# Three-way Luer stopcock, single use

**Who and why**
- Nurses run a drip and a second line or syringe into one cannula, and must switch between them without opening the circuit.

**Goals**
- Two female Luer-lock inlets and one male Luer-lock outlet.
- All three joined, any two joined with the third shut, or all shut.
- The setting can be seen and felt through gloves.
- Once locked to the cannula, the body can roll to lie flat without loosening the joint.
- Air bubbles show in the body.
- Every opening arrives covered; the inlets can be covered again.

**Targets**
- No leak, outward or between lines, at 2 bar
- Clear bore 1.6 mm or more; filling volume 0.4 ml at most
- Setting torque 20 to 200 N mm; rolling torque under 20 N mm
- 35 N pull on the patient line at 2 bar; 20 N sideways at the cannula joint
- Covers release at no more than 100 N mm of twist or 30 N of pull
- Within 65 × 35 × 22 mm, covered, at any setting; 5 g at most

**Must fit (ISO 80369-7)**
- Sockets: mouth Ø4.270 to 4.315 mm, 6% taper, 7.5 mm deep or more
- Inlet threads: Ø7.8 mm on a hub of Ø6.73 mm at most
- Male cone: tip Ø3.925 to 3.990 mm, 6% taper, 7.5 mm long or more, 2.1 mm or more past its collar
- Collar thread: root Ø8, crests Ø7 mm
- All threads: right hand, two starts, pitch 2.5 mm, lead 5 mm

**Environment**
- Drugs, saline, lipid emulsions and alcohol wipes for up to four days, at 5 to 40 °C
- Sterilised once in its pack, 25 kGy

**Supply**
- 20 million a year
- Maker: a clean-room injection moulder. Its unscrewing cores form a pitch of at most 0.3 of the thread's diameter.

**Design reasoning**

## Eight settings from one T

The list of settings fixes the layout. With three ports 120° apart and a matching three-way passage, a turn either joins all three or shuts all three; it can never shut just one. With the ports in a T and a T passage in a rotating plug, quarter turns give all open and then each port shut in turn. Every 45° between them shuts everything. That makes eight settings and needs no end stop.

At 45° a land must remain between the plug's hole and the barrel's. The holes meet once they reach sin 22.5° = 0.38 of the plug's diameter. I take a Ø8 mm plug with Ø2 mm passages, which leaves a land of 1.1 mm. Wider passages would spend land and filling volume on flow that nobody asked for.

The handle has three arms, one over each passage, so the blank side marks the shut port. They reach 13.3 mm from the axis, and two fingers 11 mm out need 155 / (2 × 11) = 7 N each at the highest torque I expect. The arms droop towards their tips, yet pass about 1.9 mm above the port caps.

## A seal that also turns

O-rings round each hole would have to slide across hole edges. A plain tapered plug pressed into its bore needs no extra pieces. It tapers 3% on the diameter and is 0.06 mm larger than the bore. With 0.9 mm of wall on the plug above its web, where it is weakest, and 1.33 mm on the barrel, and moduli of 1300 and 1900 MPa, the pressure is 0.03 / (4²/(1300 × 0.9) + 4²/(1900 × 1.33)) = 1.5 MPa. Creep may halve that, which still leaves more than three times the 0.2 MPa in the line.

The barrel must be clear and stand lipids and alcohol. Polycarbonate is clear but tends to crack under both, so I choose copolyester. The plug is a radiation-stable medical polypropylene, which slides better on copolyester than copolyester on itself and can bear a snap fit. It is hollow above and below a 1.2 mm web, so that its walls are thin and can spring. The passages run through Ø3.5 mm ducts in that web. A film of silicone oil goes between plug and bore.

Over 4.9 mm of seal the friction torque is 1.5 × 2π × 4 × 4.9 × 0.06 × 4 = 44 N mm. The web stiffens the middle, so I expect nearer 75 to start.

A step on the plug lands on a ring in the barrel and sets the depth. Below it a closed skirt ends in a Ø7.4 mm barb, which passes the ring's Ø7.0 mm bore and catches by 0.2 mm a side. The squeeze is 0.4 / 7.4 = 5.4%, near the 6% I allow polypropylene. The barb clears the sealing bore by 0.24 mm on its way in, so it can't score it.

For the clicks, a ball and spring would add two pieces to each of 20 million units. Instead, eight ribs in the barrel's mouth lie in eight notches 0.1 mm deep, in a band on the plug. In a notch they carry no load, so the click doesn't creep away in storage. Between notches both closed walls spring apart. The band sits above the seal, where wear does no harm.

## Rolling without unlocking

The obvious male lock is a cone fixed to the body with a loose collar round it. Rolling the body would then turn the cone in the cannula's hub, and that cone is the seal. So I make cone and collar one piece, the lock nut, and let the housing's third arm turn inside it behind an O-ring.

The arm has two journals, Ø6.94 and Ø6.04 mm, each with 0.06 mm of play. Beyond them a Ø4.1 mm pilot carries a bought 4 × 1.2 mm silicone O-ring in a Ø6.1 mm bore. Stretched, the cord is about 1.185 mm thick in a 1.0 mm gap, a squeeze of 16%. The journals' play, with some tilt, moves that between about 12 and 19%. Silicone oil would swell this ring, so the swivel gets fluorosilicone oil.

The nut must be held on. A moulded lip that snapped over the collar would stretch by (6.94 − 6.26) / 6.26 = 11%, too much for copolyester. I mould the rim open and swage it in behind the collar with heated jaws, 0.37 mm a side. The pull is 35 N plus 0.2 × π/4 × 6.1² = 6 N of pressure. After the corner rounds, the flat contact runs only from 3.38 to 3.47 mm radius, so it bears 41 / 1.94 = 21 MPa until the rounds bed in, against a yield of about 43.

The side load settles the arm. Taken 1 mm behind the cone's tip, 20 N acts 20.9 mm from the barrel wall: 418 N mm on a Ø6.2 mm root with a section modulus of 23 mm³, or 18 MPa. A 0.9 mm blend eases the corner, where I estimate a peak of 27. The barrel's foot rim is only 1.5 mm high, which leaves room for that blend and for the end of the nut's sleeve. Between the journals the shank is Ø5.4 mm, where 279 N mm on 15.2 mm³ makes 18 MPa as well. Longer journals would steady the nut but lengthen this lever.

## Threads the cores can and cannot make

Every piece except the O-ring is injection moulded in multi-cavity tools. The housing parts on the plane of the ports, so the outside threads lie in the two halves at their standard sizes. Stiffening ribs run only in that plane or square to it. The O-ring's seat is formed wholly in one slide, with no seam across it. The plug's sealing face is likewise in one piece of steel, and its finger panels open downward.

The collar thread is the trouble. At Ø8 the unscrewing core reaches a pitch of 2.4 mm, not 2.5. I open the root to Ø8.2, which allows 2.46, and keep the Ø7 crests that hold a hub. The lead is 0.08 mm short per turn; over the 0.6 turn that engages, that is 0.05 mm.

The port caps would meet the same limit, and there are 40 million of them. They are polypropylene, so they can be stripped off a plain threaded core. Ridges of the standard's depth would stretch by (8 − 7) / 7 = 14%. Mine are about 0.25 mm high with 45° flanks and stretch by about 7%. They still overlap the port's thread by 0.2 mm a side and draw a cone into the socket. The male cap, also polypropylene, simply wedges on the outlet's cone.

## Order of assembly

Housing into a nest; oiled O-ring onto the pilot; nut over it, and its rim swaged; oiled plug pressed in at a click until the barb catches; torque and air tests; then the three caps, pack and sterilise.

## Check against the brief

Two changes asked for below, the collar thread's full pitch and a round at the male cone's root, aren't yet in the model that follows, and they must be settled before the model is released for tooling.

- **Settings:** met; eight, 45° apart. Whether gloved fingers feel every click is to be tested.
- **Air bubbles:** to be tested; the housing is clear, the plug and lock nut only translucent.
- **2 bar without leaks:** to be tested, on aged pieces too. The seal is weakest with the handle between clicks, at an estimated 0.8 MPa when new.
- **Bore:** met; 1.75 mm against 1.6 at its narrowest, where the outlet meets the plug.
- **Filling volume:** met; two ports at 0.117, plug 0.034, arm 0.035 and nut 0.037 make 0.34 ml, against 0.4.
- **Setting torque:** to be tested. I estimate a peak of 155 N mm oiled; at twice the friction it would pass 200, so the oil film must be shown to last four days.
- **Rolling torque:** to be tested; I expect up to 14 N mm oiled, but more than 20 if the ring runs dry, so its oil must last as long.
- **Pull:** not yet shown; 21 MPa against 43 leaves out heat, creep and the swaged rim's springback, on a flat 0.09 mm wide. The rim's tolerances must be worked out, then tested warm.
- **Side load:** to be tested at 40 °C, together with the pull. The arm's root peaks at an estimated 27 MPa, the pull adds 41 / 27 = 1.5, and copolyester yields below 43 when warm. A Ø5.6 mm root would peak at 27 × (6.2 / 5.6)³ = 37, which leaves too little where a break could bleed the patient or let in air. The male cone's root takes up to 20 × 8.4 / 8.8 = 19 MPa, and more at its sharp corner, which needs a round.
- **Covers:** to be tested; estimates are 60 N mm and 22 N, against 100 and 30. All three openings have one, and the inlets' screw back on.
- **Size and mass:** met; 55.1 × 30.9 × 18.8 mm with the handle at its widest, within 65 × 35 × 22, and about 4 g against 5.
- **Cone and inlet threads:** met as drawn; tip Ø3.97 (3.925 to 3.990), 9.4 mm long (at least 7.5) and 2.4 mm proud (at least 2.1); threads Ø7.8 on a Ø6.6 mm hub (at most 6.73), lead 5.
- **Sockets:** met as drawn, and to be gauged; the mouth is Ø4.29 (4.270 to 4.315) where the taper would reach the face. The 0.5 mm lead-in would leave a 7.6 mm socket only 7.1 mm of taper, so the depth is 0.5 + 7.5 + 0.1 = 8.1 mm, the last 0.1 being spare for moulding. The tapers need steel held to about 0.02 mm.
- **Collar thread:** missed; lead 4.92 instead of 5, root Ø8.2 instead of 8. Full conformity can't be claimed until a core takes the full pitch. That core must form 2.5 / 8 = 0.31 of the thread's diameter, beyond this maker's 0.3: will the buyer have the lock nut's tool made elsewhere?
- **Drugs, alcohol and 25 kGy:** to be tested on the chosen grades, over four days at 5 to 40 °C.
- **20 million a year:** not shown; cavities and cycle times must be worked out.

Two more points remain. The barb's squeeze leaves little margin; if trial skirts crack, the barb must be smaller. The port caps' cones lie 1.1 mm inside their skirts, so the caps suit these long ports and not every hub.

design.py (build123d, millimetres) builds the pieces and their assembly, and ends with product, the parts list, where each made piece names the folder of its shop programs. Its other words: bodies: what moves as one, the first standing still; joins: how the copies of a body hold; joints: a tree, each at 0 in the pose drawn; holds_by: the pair that keeps a setting, or hand, or load; order: each copy with the way it comes from, and how far; show: about six seconds of the product at work; stands: false if it is held, hung or bolted down; set: formed after fitting; comes_out: pulls right out; yearly: how many are made in a year; spec: the ratings, loads, sizes and flows of such a product; lead: screwed in along its way.

FILE: design.py
"""Three-way Luer stopcock with a clicking plug, a swivelling male Luer lock and three caps."""
from build123d import *


# Luer cones and Luer lock threads, ISO 594 (ISO 80369-7)
LUER_TAPER, LUER_LENGTH = 0.06, 8.1  # LUER_LENGTH: a socket's depth, lead-in included
MALE_TIP_D, FEMALE_MOUTH_D, TIP_PROUD = 3.97, 4.29, 2.4
THREAD_PITCH, THREAD_STARTS, FLANK = 2.5, 2, 0.5  # FLANK: along the axis for each mm of depth
PORT_THREAD_D, HUB_D, PORT_RIDGE_W, PORT_TURNS = 7.8, 6.6, 0.35, 0.75
# The nut's unscrewing core forms a pitch of 0.3 d at most, a little under the standard's 8.0 x 2.5. The crests that hold a hub are standard;
# the root is 0.1 a side deeper, and the lead strays 0.06 at most from a hub's where they engage
NUT_ROOT_D, NUT_CREST_D = 8.2, 7.0
NUT_PITCH = 0.3 * NUT_ROOT_D
# The port caps strip off their core, so their ridges are lower than a standard collar's (8.0 and 7.0) and have 45 degree flanks
CAP_ROOT_D, CAP_CREST_D, CAP_RIDGE_W, CAP_FLANK = 7.85, 7.4, 0.8, 1.0

PLUG_PRESS, CAP_PRESS, LUER_PRESS = 0.06, 0.1, 0.03  # on the diameter: of the plug, the male cap and a Luer cone that a thread draws home
PLAY = 0.1  # a small gap
DRAFT = 0.01  # a side, for each mm of depth
EDGE, LEAD_IN = 0.3, 0.5

# Housing: Z is the plug's axis, z = 0 the plane of the ports, +X the male end
WAYS, FEMALE_WAYS = (0, 180, 270), (180, 270)
BARREL_D, BARREL_TOP, BARREL_FOOT = 10.6, 5.0, -5.8
RIM_D, RIM_H, RIM_FALL = 11.2, 1.5, 0.1  # RIM_FALL: the draft of the foot rim's ledge
NECK_D, NECK_END, NECK_RIB_D, RIB_T = 4.8, 5.4, 5.8, 0.9
PLUG_D, PLUG_TAPER, PASSAGE_D = 8.0, 0.03, 2.0
SEAT_Z, CATCH_Z, RING_D, RECESS_D = -2.2, -4.7, 7.0, 7.9  # the ring that seats and retains the plug
HUB_START, PORT_END, PORT_THREAD_END = 7.6, 14.6, 14.0

# Detent: ribs in the barrel's mouth lie unloaded in notches of a band on the plug; both closed walls are the spring
CLICKS, CLICK_D, CLICK_DEPTH, CLICK_Z = 8, 8.2, 0.1, 3.0
CLICK_RIB_R, NOTCH_R, NOTCH_BLEND = 2.0, 2.5, 2.0

# Swivel: nut and male cone are one moulding, which turns on the housing's third arm; its rim is swaged in behind the arm's collar
STUB_D, STUB_BLEND, COLLAR_L, SHANK_D, LAND_L, PILOT_L = 6.2, 0.9, 1.1, 5.4, 1.2, 0.8
SLEEVE_BORE, SWIVEL_PLAY, END_PLAY, LIP_ROUND = 7.0, 0.06, 0.05, 0.25
O_RING_D, CORD_D, PILOT_D, GLAND_D, GLAND_W = 4.0, 1.2, 4.1, 6.1, 1.5  # stretched 2.5% and squeezed 16%
WAY_D, OUTLET_D = 2.0, 2.2

# Plug
HANDLE_TOP, HOLLOW_D = 13.0, 6.9
HOLLOW_END_D, WEB_T, DUCT_D = 6.2, 1.2, 3.5
SKIRT_T, BARB = 0.6, 0.2  # the closed skirt gives as a hoop while its barb passes the ring
# Sections of an arm's rim and blade: radius, half width, bottom, widest line, top, fullness
ARM_RIM = [(2.6, 3.0, 7.0, 12.6, 13.3, 0.9),
           (3.9, 2.15, 7.0, 12.6, 13.2, 0.9),
           (5.2, 1.55, 7.0, 12.55, 13.1, 0.9),
           (6.6, 1.2, 7.0, 12.5, 13.1, 0.85),
           (8.0, 1.1, 7.0, 12.35, 12.95, 0.8),
           (9.4, 1.2, 7.0, 11.85, 12.6, 0.75),
           (10.6, 1.4, 7.1, 10.8, 12.1, 0.7),
           (11.6, 1.4, 7.15, 9.7, 11.4, 0.7),
           (12.4, 1.15, 7.35, 9.0, 10.6, 0.65),
           (13.0, 0.7, 7.85, 8.7, 9.65, 0.6),
           (13.3, 0.15, 8.45, 8.65, 8.85, 0.55)]
ARM_BLADE = [(2.7, 2.7, 6.4, 12.45, 12.7, 0.95),
             (4.0, 1.75, 6.45, 12.45, 12.7, 0.95),
             (5.3, 1.2, 6.55, 12.4, 12.7, 0.95),
             (6.7, 0.95, 6.9, 12.35, 12.7, 0.95),
             (8.1, 0.85, 7.5, 12.25, 12.6, 0.95),
             (9.5, 0.9, 7.7, 11.7, 12.1, 0.95),
             (11.0, 0.95, 7.3, 10.3, 11.0, 0.95)]
FINGER_PANEL = [(2.0, 12.3), (5.5, 12.3), (7.8, 12.15), (9.4, 11.5), (10.4, 10.1), (10.8, 6.5)]

# Lock nut and caps: Z is the axis, z = 0 the mouth
FLUTE_DEPTH, FLUTE_DRAFT, SEAM_STEP = 0.25, 0.015, 0.12
NUT_MOUTH, NUT_L, NUT_D, NUT_RIBS, NUT_SEAM, NUT_GRIP_L = 24.8, 19.2, 11.3, 36, 1.4, 8.8
FLARE_D, WAIST_D, WAIST_END, SLEEVE_D, SLEEVE_END_D, SLEEVE_BEVEL = 10.5, 9.3, 11.7, 9.1, 8.2, 1.2
NUT_CEILING, NUT_FLOOR = 7.0, 8.2
CAP_MOUTH, CAP_L, CAP_D, CAP_RIBS, CAP_SEAM, CAP_ROUND = 7.7, 9.9, 10.4, 32, 1.8, 1.1
DISH_D, DISH_DEPTH, SPOT_D, SPOT_DEPTH, CORE_D = 7.2, 0.15, 3.8, 0.1, 2.4
FLANGE_D, FLANGE_L, FLANGE_RIBS = 10.9, 2.2, 32
MALE_CAP_L, GRIP_D, GRIP_END_D, GRIP_RIBS = 12.6, 7.2, 6.6, 24
CAP_WALL, SPIGOT_D, SPIGOT_L = 1.1, 6.2, 2.3

THREAD_LEAD = THREAD_PITCH * THREAD_STARTS
WEDGE = (FEMALE_MOUTH_D + LUER_PRESS - MALE_TIP_D) / LUER_TAPER  # how far a cone enters a socket
RIM_TOP = BARREL_FOOT + RIM_H
SOCKET_FLOOR, PORT_THREAD_START = PORT_END - LUER_LENGTH, PORT_THREAD_END - PORT_TURNS * THREAD_LEAD
# A tight cap's ridges lie against the back of the port's
CAP_THREAD_START = PORT_THREAD_START - CAP_MOUTH - (PORT_RIDGE_W + CAP_RIDGE_W + CAP_FLANK * (PORT_THREAD_D - CAP_CREST_D)) / 2
MALE_TIP, LIP_Z, GLAND_Z = NUT_MOUTH + TIP_PROUD, NUT_L - SLEEVE_BEVEL, NUT_FLOOR + PILOT_L
COLLAR_AT, GLAND_AT, ARM_END = NUT_MOUTH - LIP_Z, NUT_MOUTH - GLAND_Z - GLAND_W, NUT_MOUTH - NUT_FLOOR - END_PLAY
SLEEVE_RIM_D = SLEEVE_D - 2 * DRAFT * (LIP_Z - WAIST_END)
STEM_D, BARB_Z, PLUG_FOOT = RING_D - 2 * PLAY, CATCH_Z - PLAY, BARREL_FOOT + PLAY / 2
BAND_D = CLICK_D + 2 * CLICK_DEPTH
CAP_TIP, CAP_CEILING = PORT_END - WEDGE - CAP_MOUTH, CAP_L - CAP_WALL
AXIS_Z = -BARREL_FOOT


def barrel_r(z):
    return BARREL_D / 2 - DRAFT * z


def plug_r(z):
    return (PLUG_D + PLUG_TAPER * z) / 2


def bore_r(z):
    return plug_r(z) - PLUG_PRESS / 2


def hub_r(z):
    return BAND_D / 2 + DRAFT * (z - CLICK_Z)


def cone_r(from_tip):
    return (MALE_TIP_D + LUER_TAPER * from_tip) / 2


def socket_r(depth):
    return (FEMALE_MOUTH_D - LUER_TAPER * depth) / 2


def turned(*corners, axis=Axis.Z):
    """A half section revolved: corners (r, z) about Z or (x, r) about X; a third number rounds that corner."""
    with BuildPart() as solid:
        with BuildSketch(Plane.XZ) as section:
            Polygon(*[corner[:2] for corner in corners], align=None)
            for u, v, radius in (corner for corner in corners if len(corner) == 3):
                fillet(section.vertices().sort_by_distance((u, v))[0], radius)
        revolve(axis=axis)
    return solid.part


def fluted(ribs, *ends):
    """A ribbed grip between two ends (z, diameter over the ribs)."""
    with BuildPart() as grip:
        for z, d in ends:
            with BuildSketch(Plane.XY.offset(z)):
                with BuildLine():
                    for rib in range(ribs):
                        ThreePointArc([Vector(d / 2 - FLUTE_DEPTH * abs(side), 0).rotate(Axis.Z, (rib + side / 2) * 360 / ribs) for side in (-1, 0, 1)])
                make_face()
        loft(ruled=True)
    return grip.part


def seamed_grip(ribs, d, seam, length):
    """A ribbed grip that is widest at its parting seam, with a narrower band from there to the mouth."""
    band = fluted(ribs, (0, d - SEAM_STEP - 2 * FLUTE_DRAFT * seam), (seam, d - SEAM_STEP))
    return band + fluted(ribs, (seam, d), (length, d - 2 * FLUTE_DRAFT * (length - seam)))


def cross_ribs(start, end, d):
    """Four drafted ribs along X, in and square to the plane of the ports."""
    with BuildPart() as ribs:
        with BuildSketch(Plane.YZ.offset(start)):
            with PolarLocations(0, 4):
                Polygon((0, -0.7 * RIB_T), (d, -0.3 * RIB_T), (d, 0.3 * RIB_T), (0, 0.7 * RIB_T), align=None)
            Circle(d / 2, mode=Mode.INTERSECT)
        extrude(amount=end - start)
    return ribs.part


def thread_ridges(root_d, crest_d, width, flank, start, turns):
    """The ridges of a right-hand Luer lock thread about Z, sunk a little into their wall."""
    root, crest = root_d / 2 + (PLAY if root_d > crest_d else -PLAY), crest_d / 2
    foot = width / 2 + flank * abs(root - crest)
    with BuildPart() as ridge:
        with BuildSketch(Plane.XZ):
            Polygon((root, -foot), (crest, -width / 2), (crest, width / 2), (root, foot), align=None)
        sweep(path=Edge.make_helix(THREAD_LEAD, turns * THREAD_LEAD, crest), is_frenet=True)
    return [Pos(0, 0, start) * Rot(0, 0, 360 * k / THREAD_STARTS) * ridge.part for k in range(THREAD_STARTS)]


def lofted(sections):
    """A smooth body along X whose sides lean in above and below its widest line."""
    with BuildPart() as body:
        for x, half, bottom, widest, top, full in sections:
            with BuildSketch(Plane.YZ.offset(x)):
                with BuildLine():
                    for y in (half, -half):
                        for z in (top, bottom):
                            Bezier((y, widest), (0.93 * y, widest + full * (z - widest)), (full * y, z), (0, z))
                make_face()
        loft()
    return body.part


def barrel_bore():
    """Mouth with the detent's ribs, sealing taper, seat and ring, each with its lead-in."""
    mouth, throat, ring = (BAND_D + PLAY) / 2, plug_r(BARREL_TOP), RING_D / 2
    with BuildPart() as bore:
        add(turned((0, BARREL_TOP), (mouth + PLAY, BARREL_TOP), (throat, BARREL_TOP - EDGE), (throat, CLICK_Z), (bore_r(CLICK_Z - EDGE), CLICK_Z - EDGE),
                   (bore_r(SEAT_Z), SEAT_Z), (ring + 2 * PLAY, SEAT_Z), (ring + DRAFT * (SEAT_Z - CATCH_Z), SEAT_Z - LEAD_IN), (ring, CATCH_Z), (0, CATCH_Z)))
        with BuildSketch(Plane.XY.offset(CLICK_Z)):
            Circle(mouth)
            with PolarLocations(CLICK_D / 2 + CLICK_RIB_R, CLICKS):
                Circle(CLICK_RIB_R, mode=Mode.SUBTRACT)
        extrude(amount=BARREL_TOP - CLICK_Z)
    return bore.part


def socket():
    """Female Luer with its lead-in, which narrows through a steeper cone to its hole in the barrel."""
    return turned((0, 0), (0, PASSAGE_D / 2 - DRAFT * NECK_END), (NECK_END, PASSAGE_D / 2), (SOCKET_FLOOR, socket_r(LUER_LENGTH)),
                  (PORT_END - LEAD_IN, socket_r(LEAD_IN)), (PORT_END, socket_r(0) + LEAD_IN / 2), (PORT_END, 0), axis=Axis.X)


def outlet():
    return turned((0, 0), (0, WAY_D / 2 - DRAFT * ARM_END), (ARM_END, WAY_D / 2), (ARM_END, 0), axis=Axis.X)


def make_housing():
    rim, collar, land = RIM_D / 2, (SLEEVE_BORE - SWIVEL_PLAY) / 2, (GLAND_D - SWIVEL_PLAY) / 2
    with BuildPart() as female_arm:
        # Neck, hub and Luer lock thread
        add(turned((0, 0), (0, NECK_D / 2), (NECK_END, NECK_D / 2, 1.0), (HUB_START, HUB_D / 2), (PORT_END, HUB_D / 2), (PORT_END, 0), axis=Axis.X))
        with Locations(Rot(0, 90, 0)):
            add(thread_ridges(HUB_D, PORT_THREAD_D, PORT_RIDGE_W, FLANK, PORT_THREAD_START, PORT_TURNS))
        add(cross_ribs(0, HUB_START, NECK_RIB_D))
    with BuildPart() as housing:
        # Barrel and foot rim
        with Locations(Rot(0, 0, 90)):
            add(turned((0, BARREL_FOOT), (rim - DRAFT * RIM_H, BARREL_FOOT, EDGE), (rim, RIM_TOP - RIM_FALL),
                       (barrel_r(RIM_TOP), RIM_TOP), (barrel_r(BARREL_TOP), BARREL_TOP, EDGE), (0, BARREL_TOP)))
        # Swivel arm: stub, collar and land as the nut's two journals, a ribbed shank between them, and the pilot that carries the O-ring
        with Locations(Rot(90, 0, 0)):
            add(turned((0, 0), (0, STUB_D / 2), (COLLAR_AT, STUB_D / 2, LIP_ROUND), (COLLAR_AT, collar), (COLLAR_AT + COLLAR_L, collar),
                       (COLLAR_AT + 2 * COLLAR_L, SHANK_D / 2, 1.0), (GLAND_AT - LAND_L - LEAD_IN, SHANK_D / 2), (GLAND_AT - LAND_L, land), (GLAND_AT, land, EDGE / 2),
                       (GLAND_AT, PILOT_D / 2, EDGE / 2), (ARM_END, PILOT_D / 2, EDGE), (ARM_END, 0), axis=Axis.X))
        fillet(housing.edges(Select.NEW).filter_by_position(Axis.X, PLUG_D / 2, rim).filter_by(GeomType.BSPLINE), STUB_BLEND)
        add(cross_ribs(COLLAR_AT + COLLAR_L, GLAND_AT - LAND_L, GLAND_D - EDGE))
        with Locations(*[Rot(0, 0, way) for way in FEMALE_WAYS]):
            add(female_arm.part)
            add(socket(), mode=Mode.SUBTRACT)
        add(outlet(), mode=Mode.SUBTRACT)
        add(barrel_bore(), mode=Mode.SUBTRACT)
        # Recess for the plug's barb
        with BuildSketch(Plane.XY.offset(BARREL_FOOT)):
            Circle(RECESS_D / 2)
        extrude(amount=CATCH_Z - BARREL_FOOT, mode=Mode.SUBTRACT)
    return housing.part


def make_plug():
    stem, inside, barb = STEM_D / 2, STEM_D / 2 - SKIRT_T, RING_D / 2 + BARB
    ways, from_axis = [Rot(0, 0, way) for way in WAYS], (Align.CENTER, Align.CENTER, Align.MIN)
    with BuildPart() as arm:
        add(lofted(ARM_RIM))
        # Sunk finger panels, open downward, leave only the blade under the rim
        with BuildSketch(Plane.XZ):
            with BuildLine():
                Spline(FINGER_PANEL)
                Polyline(FINGER_PANEL[-1], (FINGER_PANEL[0][0], FINGER_PANEL[-1][1]), FINGER_PANEL[0])
            make_face()
        extrude(amount=PLUG_D, both=True, mode=Mode.SUBTRACT)
        add(lofted(ARM_BLADE))
    with BuildPart() as plug:
        # Hub and sealing taper, seating step, skirt and barb
        add(turned((0, HANDLE_TOP), (hub_r(HANDLE_TOP), HANDLE_TOP, EDGE), (hub_r(BARREL_TOP), BARREL_TOP), (plug_r(BARREL_TOP), BARREL_TOP), (plug_r(SEAT_Z), SEAT_Z),
                   (stem, SEAT_Z, EDGE), (stem, BARB_Z), (barb, BARB_Z), (barb, BARB_Z - EDGE), (stem, PLUG_FOOT), (0, PLUG_FOOT)))
        # Detent band with its notches
        with BuildSketch(Plane.XY.offset(BARREL_TOP)) as band:
            Circle(BAND_D / 2)
            with PolarLocations(CLICK_D / 2 + NOTCH_R, CLICKS):
                Circle(NOTCH_R, mode=Mode.SUBTRACT)
            fillet(band.vertices(), NOTCH_BLEND)
        extrude(amount=CLICK_Z + 2 * PLAY - BARREL_TOP)
        with Locations(*ways):
            add(arm.part)
        split(bisect_by=Plane.XY.offset(HANDLE_TOP), keep=Keep.BOTTOM)
        # Dry hollows above and below the web
        add(turned((0, HANDLE_TOP), (HOLLOW_D / 2, HANDLE_TOP), (HOLLOW_END_D / 2, WEB_T / 2, EDGE), (0, WEB_T / 2)), mode=Mode.SUBTRACT)
        add(turned((0, PLUG_FOOT), (inside, PLUG_FOOT), (inside + DRAFT * PLUG_FOOT, -WEB_T / 2, EDGE), (0, -WEB_T / 2)), mode=Mode.SUBTRACT)
        # T passage: one duct in the web under each arm
        with Locations(*[way * Rot(0, 90, 0) for way in ways]):
            Cylinder(DUCT_D / 2, HOLLOW_END_D / 2 + EDGE, align=from_axis)
            Cylinder(PASSAGE_D / 2, PLUG_D, align=from_axis, mode=Mode.SUBTRACT)
    return plug.part


def make_lock_nut():
    grip, thread, bore, gland = NUT_D / 2 + PLAY, NUT_ROOT_D / 2, SLEEVE_BORE / 2, GLAND_D / 2
    pilot, lip, gland_end = (PILOT_D + PLAY) / 2, (STUB_D + SWIVEL_PLAY) / 2, GLAND_Z + GLAND_W + LAND_L
    with BuildPart() as nut:
        # Grip, flared waist, sleeve and swaged rim
        add(turned((0, 0), (grip, 0), (grip, NUT_GRIP_L, 0.7), (FLARE_D / 2 - EDGE, NUT_GRIP_L), (WAIST_D / 2 + PLAY, NUT_GRIP_L + 0.8, 2.0),
                   (WAIST_D / 2, WAIST_END), (SLEEVE_D / 2, WAIST_END), (SLEEVE_RIM_D / 2, LIP_Z), (SLEEVE_END_D / 2, NUT_L), (0, NUT_L)))
        add(seamed_grip(NUT_RIBS, NUT_D, NUT_SEAM, NUT_L), mode=Mode.INTERSECT)
        # Luer lock thread round the male Luer cone; drawn plain at its root
        add(turned((0, 0), (thread + EDGE, 0), (thread, LEAD_IN), (thread, NUT_CEILING, EDGE), (0, NUT_CEILING)), mode=Mode.SUBTRACT)
        add(turned((0, NUT_CEILING), (cone_r(TIP_PROUD + NUT_CEILING), NUT_CEILING), (cone_r(0), -TIP_PROUD, EDGE), (0, -TIP_PROUD)))
        # Passage, the pilot's pocket, the O-ring's bore, a long lead-in, the collar's bearing and the lip behind it
        add(turned((0, -TIP_PROUD), (OUTLET_D / 2, -TIP_PROUD), (WAY_D / 2, NUT_FLOOR), (pilot, NUT_FLOOR, EDGE), (pilot, GLAND_Z, EDGE / 2), (gland, GLAND_Z, EDGE / 2),
                   (gland, gland_end), (bore, LIP_Z - COLLAR_L), (bore, LIP_Z),
                   (lip, LIP_Z, LIP_ROUND), (lip, NUT_L - LEAD_IN), (lip + EDGE, NUT_L), (0, NUT_L)), mode=Mode.SUBTRACT)
    return nut.part


def make_port_cap():
    skirt, thread, dish_z = CAP_D / 2, CAP_ROOT_D / 2, CAP_L - DISH_DEPTH
    with BuildPart() as inside:
        # Mouth and Luer lock thread, which runs up to the ceiling, round the Luer cone that shuts the socket
        add(turned((0, 0), (thread + EDGE, 0), (thread + PLAY / 2, LEAD_IN), (thread, CAP_CEILING, EDGE),
                   (cone_r(CAP_CEILING - CAP_TIP), CAP_CEILING, EDGE / 2), (cone_r(0), CAP_TIP, EDGE), (0, CAP_TIP)))
        add(thread_ridges(CAP_ROOT_D, CAP_CREST_D, CAP_RIDGE_W, CAP_FLANK, CAP_THREAD_START, (CAP_L - CAP_THREAD_START) / THREAD_LEAD), mode=Mode.SUBTRACT)
    with BuildPart() as cap:
        # Cup with a dished end
        add(turned((0, 0), (skirt + PLAY, 0, 0.5), (skirt + PLAY, CAP_L, CAP_ROUND), (DISH_D / 2, CAP_L), (DISH_D / 2 - 2 * EDGE, dish_z), (0, dish_z)))
        add(seamed_grip(CAP_RIBS, CAP_D, CAP_SEAM, CAP_L), mode=Mode.INTERSECT)
        add(inside.part, mode=Mode.SUBTRACT)
        # The cone is cored from a spot face in the end
        add(turned((0, dish_z), (SPOT_D / 2, dish_z), (SPOT_D / 2, dish_z - SPOT_DEPTH), (CORE_D / 2, dish_z - SPOT_DEPTH),
                   (cone_r(0) - CAP_WALL + PLAY, CAP_TIP + CAP_WALL, EDGE), (0, CAP_TIP + CAP_WALL)), mode=Mode.SUBTRACT)
    return cap.part


def make_male_cap():
    flange, spigot, ceiling = FLANGE_D / 2, SPIGOT_D / 2, MALE_CAP_L - CAP_WALL
    throat = cone_r(TIP_PROUD - PLAY + SPIGOT_L - LEAD_IN) - CAP_PRESS / 2
    with BuildPart() as cap:
        # Ribbed flange and grip, with rounded ends
        add(fluted(FLANGE_RIBS, (0, FLANGE_D), (FLANGE_L, FLANGE_D - PLAY)))
        add(fluted(GRIP_RIBS, (FLANGE_L, GRIP_D), (MALE_CAP_L, GRIP_END_D)))
        add(turned((0, 0), (flange + PLAY, 0), (flange + PLAY, FLANGE_L, 0.6), (GRIP_D / 2 + PLAY, FLANGE_L),
                   (GRIP_END_D / 2 + PLAY, MALE_CAP_L, CAP_ROUND), (0, MALE_CAP_L)), mode=Mode.INTERSECT)
        # Spigot inside the nut's mouth, and the groove that cores the flange
        add(turned((0, 0), (spigot, 0), (spigot - DRAFT * SPIGOT_L, -SPIGOT_L, EDGE), (0, -SPIGOT_L)))
        add(turned((spigot, 0), (spigot + CAP_WALL + PLAY, 0), (spigot + CAP_WALL, FLANGE_L / 2, EDGE), (spigot + PLAY, FLANGE_L / 2, EDGE)), mode=Mode.SUBTRACT)
        # The socket tapers less than the male cone, and grips it behind its lead-in
        add(turned((0, -SPIGOT_L), (throat + EDGE, -SPIGOT_L), (throat, LEAD_IN - SPIGOT_L), (throat - DRAFT * (SPIGOT_L + ceiling), ceiling, 0.5), (0, ceiling)), mode=Mode.SUBTRACT)
    return cap.part


def make_o_ring():
    with BuildPart() as ring:
        Torus((O_RING_D + CORD_D) / 2, CORD_D / 2)
    return ring.part


if __name__ == "__main__":
    centre, port_cap = Pos(0, 0, AXIS_Z), make_port_cap()
    assembly = Compound(children=[
        centre * make_housing(),  # Housing-1
        centre * make_plug(),  # Plug-1
        centre * Pos(GLAND_AT + GLAND_W / 2, 0, 0) * Rot(0, 90, 0) * make_o_ring(),  # O-ring-1
        centre * Pos(NUT_MOUTH, 0, 0) * Rot(0, -90, 0) * make_lock_nut(),  # Lock nut-1
        *[centre * Rot(0, 0, way) * Pos(CAP_MOUTH, 0, 0) * Rot(0, 90, 0) * port_cap for way in FEMALE_WAYS],  # Port cap
        centre * Pos(NUT_MOUTH + PLAY, 0, 0) * Rot(0, 90, 0) * make_male_cap(),  # Male cap-1
    ])


def act(name, joint, curve, grip, at, hold, by):
    return {"act": name, "joint": joint, "from": curve[0][0], "to": curve[-1][0], "grip": grip, "at": at, "hold": hold, "by": by, "curve": curve, "source": "worked"}


def mate_act(name, mate, curve, grip, at):
    return {"act": name, "mate": mate, "from": curve[0][0], "to": curve[-1][0], "grip": grip, "at": at, "by": ["the mate's taper and thread"], "curve": curve, "source": "worked"}


NUT_THREAD = {"male": False, "d": NUT_ROOT_D, "crest_d": NUT_CREST_D, "pitch": NUT_PITCH, "starts": THREAD_STARTS, "from": [0, 0, LEAD_IN], "to": [0, 0, NUT_CEILING - EDGE]}
CENTRE, CAP_GRIP = [0, 0, AXIS_Z], CAP_MOUTH + CAP_L / 2
LINE_IN, SIDE_IN, MALE_OUT = [-HUB_START, 0, AXIS_Z], [0, -HUB_START, AXIS_Z], [MALE_TIP - 1, 0, AXIS_Z]
NUT_GRIP, ARM_GRIP = [NUT_MOUTH - NUT_GRIP_L / 2, -NUT_D / 2, AXIS_Z], [-ARM_RIM[7][0], 0, AXIS_Z + ARM_RIM[7][3]]
LINE_CAP_GRIP, SIDE_CAP_GRIP = [-CAP_GRIP, -CAP_D / 2, AXIS_Z], [CAP_D / 2, -CAP_GRIP, AXIS_Z]
CAP_TURN, SEAL_TURN = 360 * PORT_TURNS, 360 * LUER_PRESS / LUER_TAPER / THREAD_LEAD  # degrees on the thread; the last of them wedge the cone
LOCK_TURN = 360 * (WEDGE - TIP_PROUD - LEAD_IN) / (NUT_PITCH * THREAD_STARTS)  # a hub's lugs in a collar
CAP_OFF = 540
PULL_OFF = 8
CAP_OPENING = [[0, 0], [3, 60], [SEAL_TURN, 4], [CAP_TURN, 3], [CAP_TURN + 10, 0]]
LOCKING = [[0, 2], [LOCK_TURN - SEAL_TURN, 4], [LOCK_TURN, 100]]
TWO_CLICKS = [[click + angle, torque] for click in (0, 45) for angle, torque in ((0, 75), (6, 155), (15, 115), (30, 115), (39, 35))] + [[90, 75]]

product = {
    "name": "Three-way Luer stopcock",
    "yearly": 20_000_000,
    "pieces": {
        "Housing": {"folder": "housing", "material": "copolyester", "finish": "clear"},
        "Plug": {"folder": "plug", "material": "PP medical", "finish": "translucent #e2300c plastic"},  # clarified
        "Lock nut": {"folder": "lock_nut", "material": "copolyester", "finish": "translucent #7fd8c0 plastic", "set": True, "threads": [NUT_THREAD]},
        "Port cap": {"folder": "port_cap", "material": "PP medical", "finish": "translucent #e6e6ea plastic"},
        "Male cap": {"folder": "male_cap", "material": "PP medical", "finish": "#00a882 plastic"},
        "O-ring": {"bought": "ORING 4x1.2", "material": "silicone", "finish": "white rubber"},
    },
    "bodies": {"housing": ["Housing-1", "O-ring-1"], "plug": ["Plug-1"], "nut": ["Lock nut-1"],
               "line cap": ["Port cap-1"], "side cap": ["Port cap-2"], "male cap": ["Male cap-1"]},
    "joins": [["Plug-1", "Housing-1", "snap"]],
    "joints": [
        # The plug runs on a film of silicone oil and the swivel on fluorosilicone oil; neither film is drawn
        {"name": "plug", "type": "hinge", "on": "housing", "moves": "plug", "at": CENTRE, "axis": [0, 0, -1], "holds_by": ["Plug-1", "Housing-1"]},
        {"name": "nut", "type": "hinge", "on": "housing", "moves": "nut", "at": CENTRE, "axis": [1, 0, 0], "holds_by": ["O-ring-1", "Lock nut-1"]},
        {"name": "line cap", "type": "screw", "on": "housing", "moves": "line cap", "at": CENTRE, "axis": [-1, 0, 0], "pitch": THREAD_LEAD, "range": [0, CAP_OFF], "comes_out": True},
        {"name": "side cap", "type": "screw", "on": "housing", "moves": "side cap", "at": CENTRE, "axis": [0, -1, 0], "pitch": THREAD_LEAD, "range": [0, CAP_OFF], "comes_out": True},
        {"name": "male cap", "type": "turn-slide", "on": "nut", "moves": "male cap", "at": CENTRE, "axis": [1, 0, 0], "range": [0, PULL_OFF], "comes_out": True,
         "holds_by": ["Male cap-1", "Lock nut-1"]},
    ],
    "order": [
        {"put": ["Housing-1"]},
        {"put": ["O-ring-1"], "from": [1, 0, 0], "travel": 4},
        {"put": ["Lock nut-1"], "from": [1, 0, 0], "travel": 14},
        {"put": ["Plug-1"], "from": [0, 0, 1], "travel": 14},
        {"put": ["Port cap-1"], "from": [-1, 0, 0], "travel": 10, "lead": THREAD_LEAD, "at": CENTRE},
        {"put": ["Port cap-2"], "from": [0, -1, 0], "travel": 10, "lead": THREAD_LEAD, "at": CENTRE},
        {"put": ["Male cap-1"], "from": [1, 0, 0], "travel": PULL_OFF},
    ],
    "show": [
        {"move": {"line cap": CAP_OFF, "side cap": CAP_OFF}, "seconds": 1.5},
        {"move": {"male cap.slide": PULL_OFF}, "seconds": 0.6},
        {"move": {"nut": LOCK_TURN}, "seconds": 0.9},
        *[{"move": {"plug": angle}, "seconds": 0.6} for angle in (45, 90, 180, 270, 360)],
    ],
    "stands": False,
    "spec": {
        "size": [55, 23, 19], "grams": 4, "bar": 2, "range_c": [5, 40],
        "mates": [["Housing-1", "luer female lock"], ["Lock nut-1", "luer male lock"]],
        "wetted": ["Housing-1", "Plug-1", "O-ring-1", "Lock nut-1", "Port cap-1", "Port cap-2", "Male cap-1"], "meets": ["water", "ethanol"],
        "loads": [{"in": "Housing-1", "bar": 2}, {"joint": "plug", "newton_metres": 0.2}, {"on": "Lock nut-1", "newtons": 35, "way": [1, 0, 0]},
                  {"on": "Lock nut-1", "newtons": 20, "way": [0, 0, -1], "at": MALE_OUT}, {"on": "Port cap-2", "newtons": 20, "way": [0, 0, -1], "at": SIDE_CAP_GRIP}],
        "flows": [{"of": "water", "bar": 2, "in": start, "out": end, "open": {"plug": joined}, "shut": {"plug": shut}, "bore": 1.6}
                  for start, end, joined, shut in ((LINE_IN, MALE_OUT, 180, 90), (SIDE_IN, MALE_OUT, 270, 180), (LINE_IN, SIDE_IN, 90, 45))],
        "acts": [
            act("screw cap open", "line cap", CAP_OPENING, "Port cap-1", LINE_CAP_GRIP, "Housing-1", [["Port cap-1", "Housing-1"]]),
            mate_act("luer lock", "luer male lock", LOCKING, "Housing-1", [-PORT_END, 0, AXIS_Z]),  # the housing is held and the line's collar turned
            act("luer slip", "male cap.slide", [[0, 0], [0.05, 22], [CAP_PRESS / LUER_TAPER, 0.3], [PULL_OFF, 0]], "Male cap-1",
                [NUT_MOUTH + MALE_CAP_L / 2, -GRIP_D / 2, AXIS_Z], "Lock nut-1", [["Male cap-1", "Lock nut-1"]]),
            mate_act("luer lock", "luer female lock", LOCKING, "Lock nut-1", NUT_GRIP),
            # In use the locked nut stands still and the housing is rolled
            act("swivel", "nut", [[0, 0], [3, 14], [15, 9], [360, 9]], "Lock nut-1", NUT_GRIP, "Housing-1", [["O-ring-1", "Lock nut-1"], "fluorosilicone oil"]),
            act("knob detent", "plug", TWO_CLICKS, "Plug-1", ARM_GRIP, "Housing-1", [["Plug-1", "Housing-1"], "silicone oil"]),
            act("screw cap open", "side cap", CAP_OPENING, "Port cap-2", SIDE_CAP_GRIP, "Housing-1", [["Port cap-2", "Housing-1"]]),
            act("screw cap close", "side cap", [[CAP_TURN, 2], [SEAL_TURN, 4], [0, 90]], "Port cap-2", SIDE_CAP_GRIP, "Housing-1", [["Port cap-2", "Housing-1"]]),
            mate_act("luer lock release", "luer female lock", [[LOCK_TURN, 0], [LOCK_TURN - 3, 65], [LOCK_TURN - SEAL_TURN, 4], [0, 2]], "Lock nut-1", NUT_GRIP),
        ],
    },
}
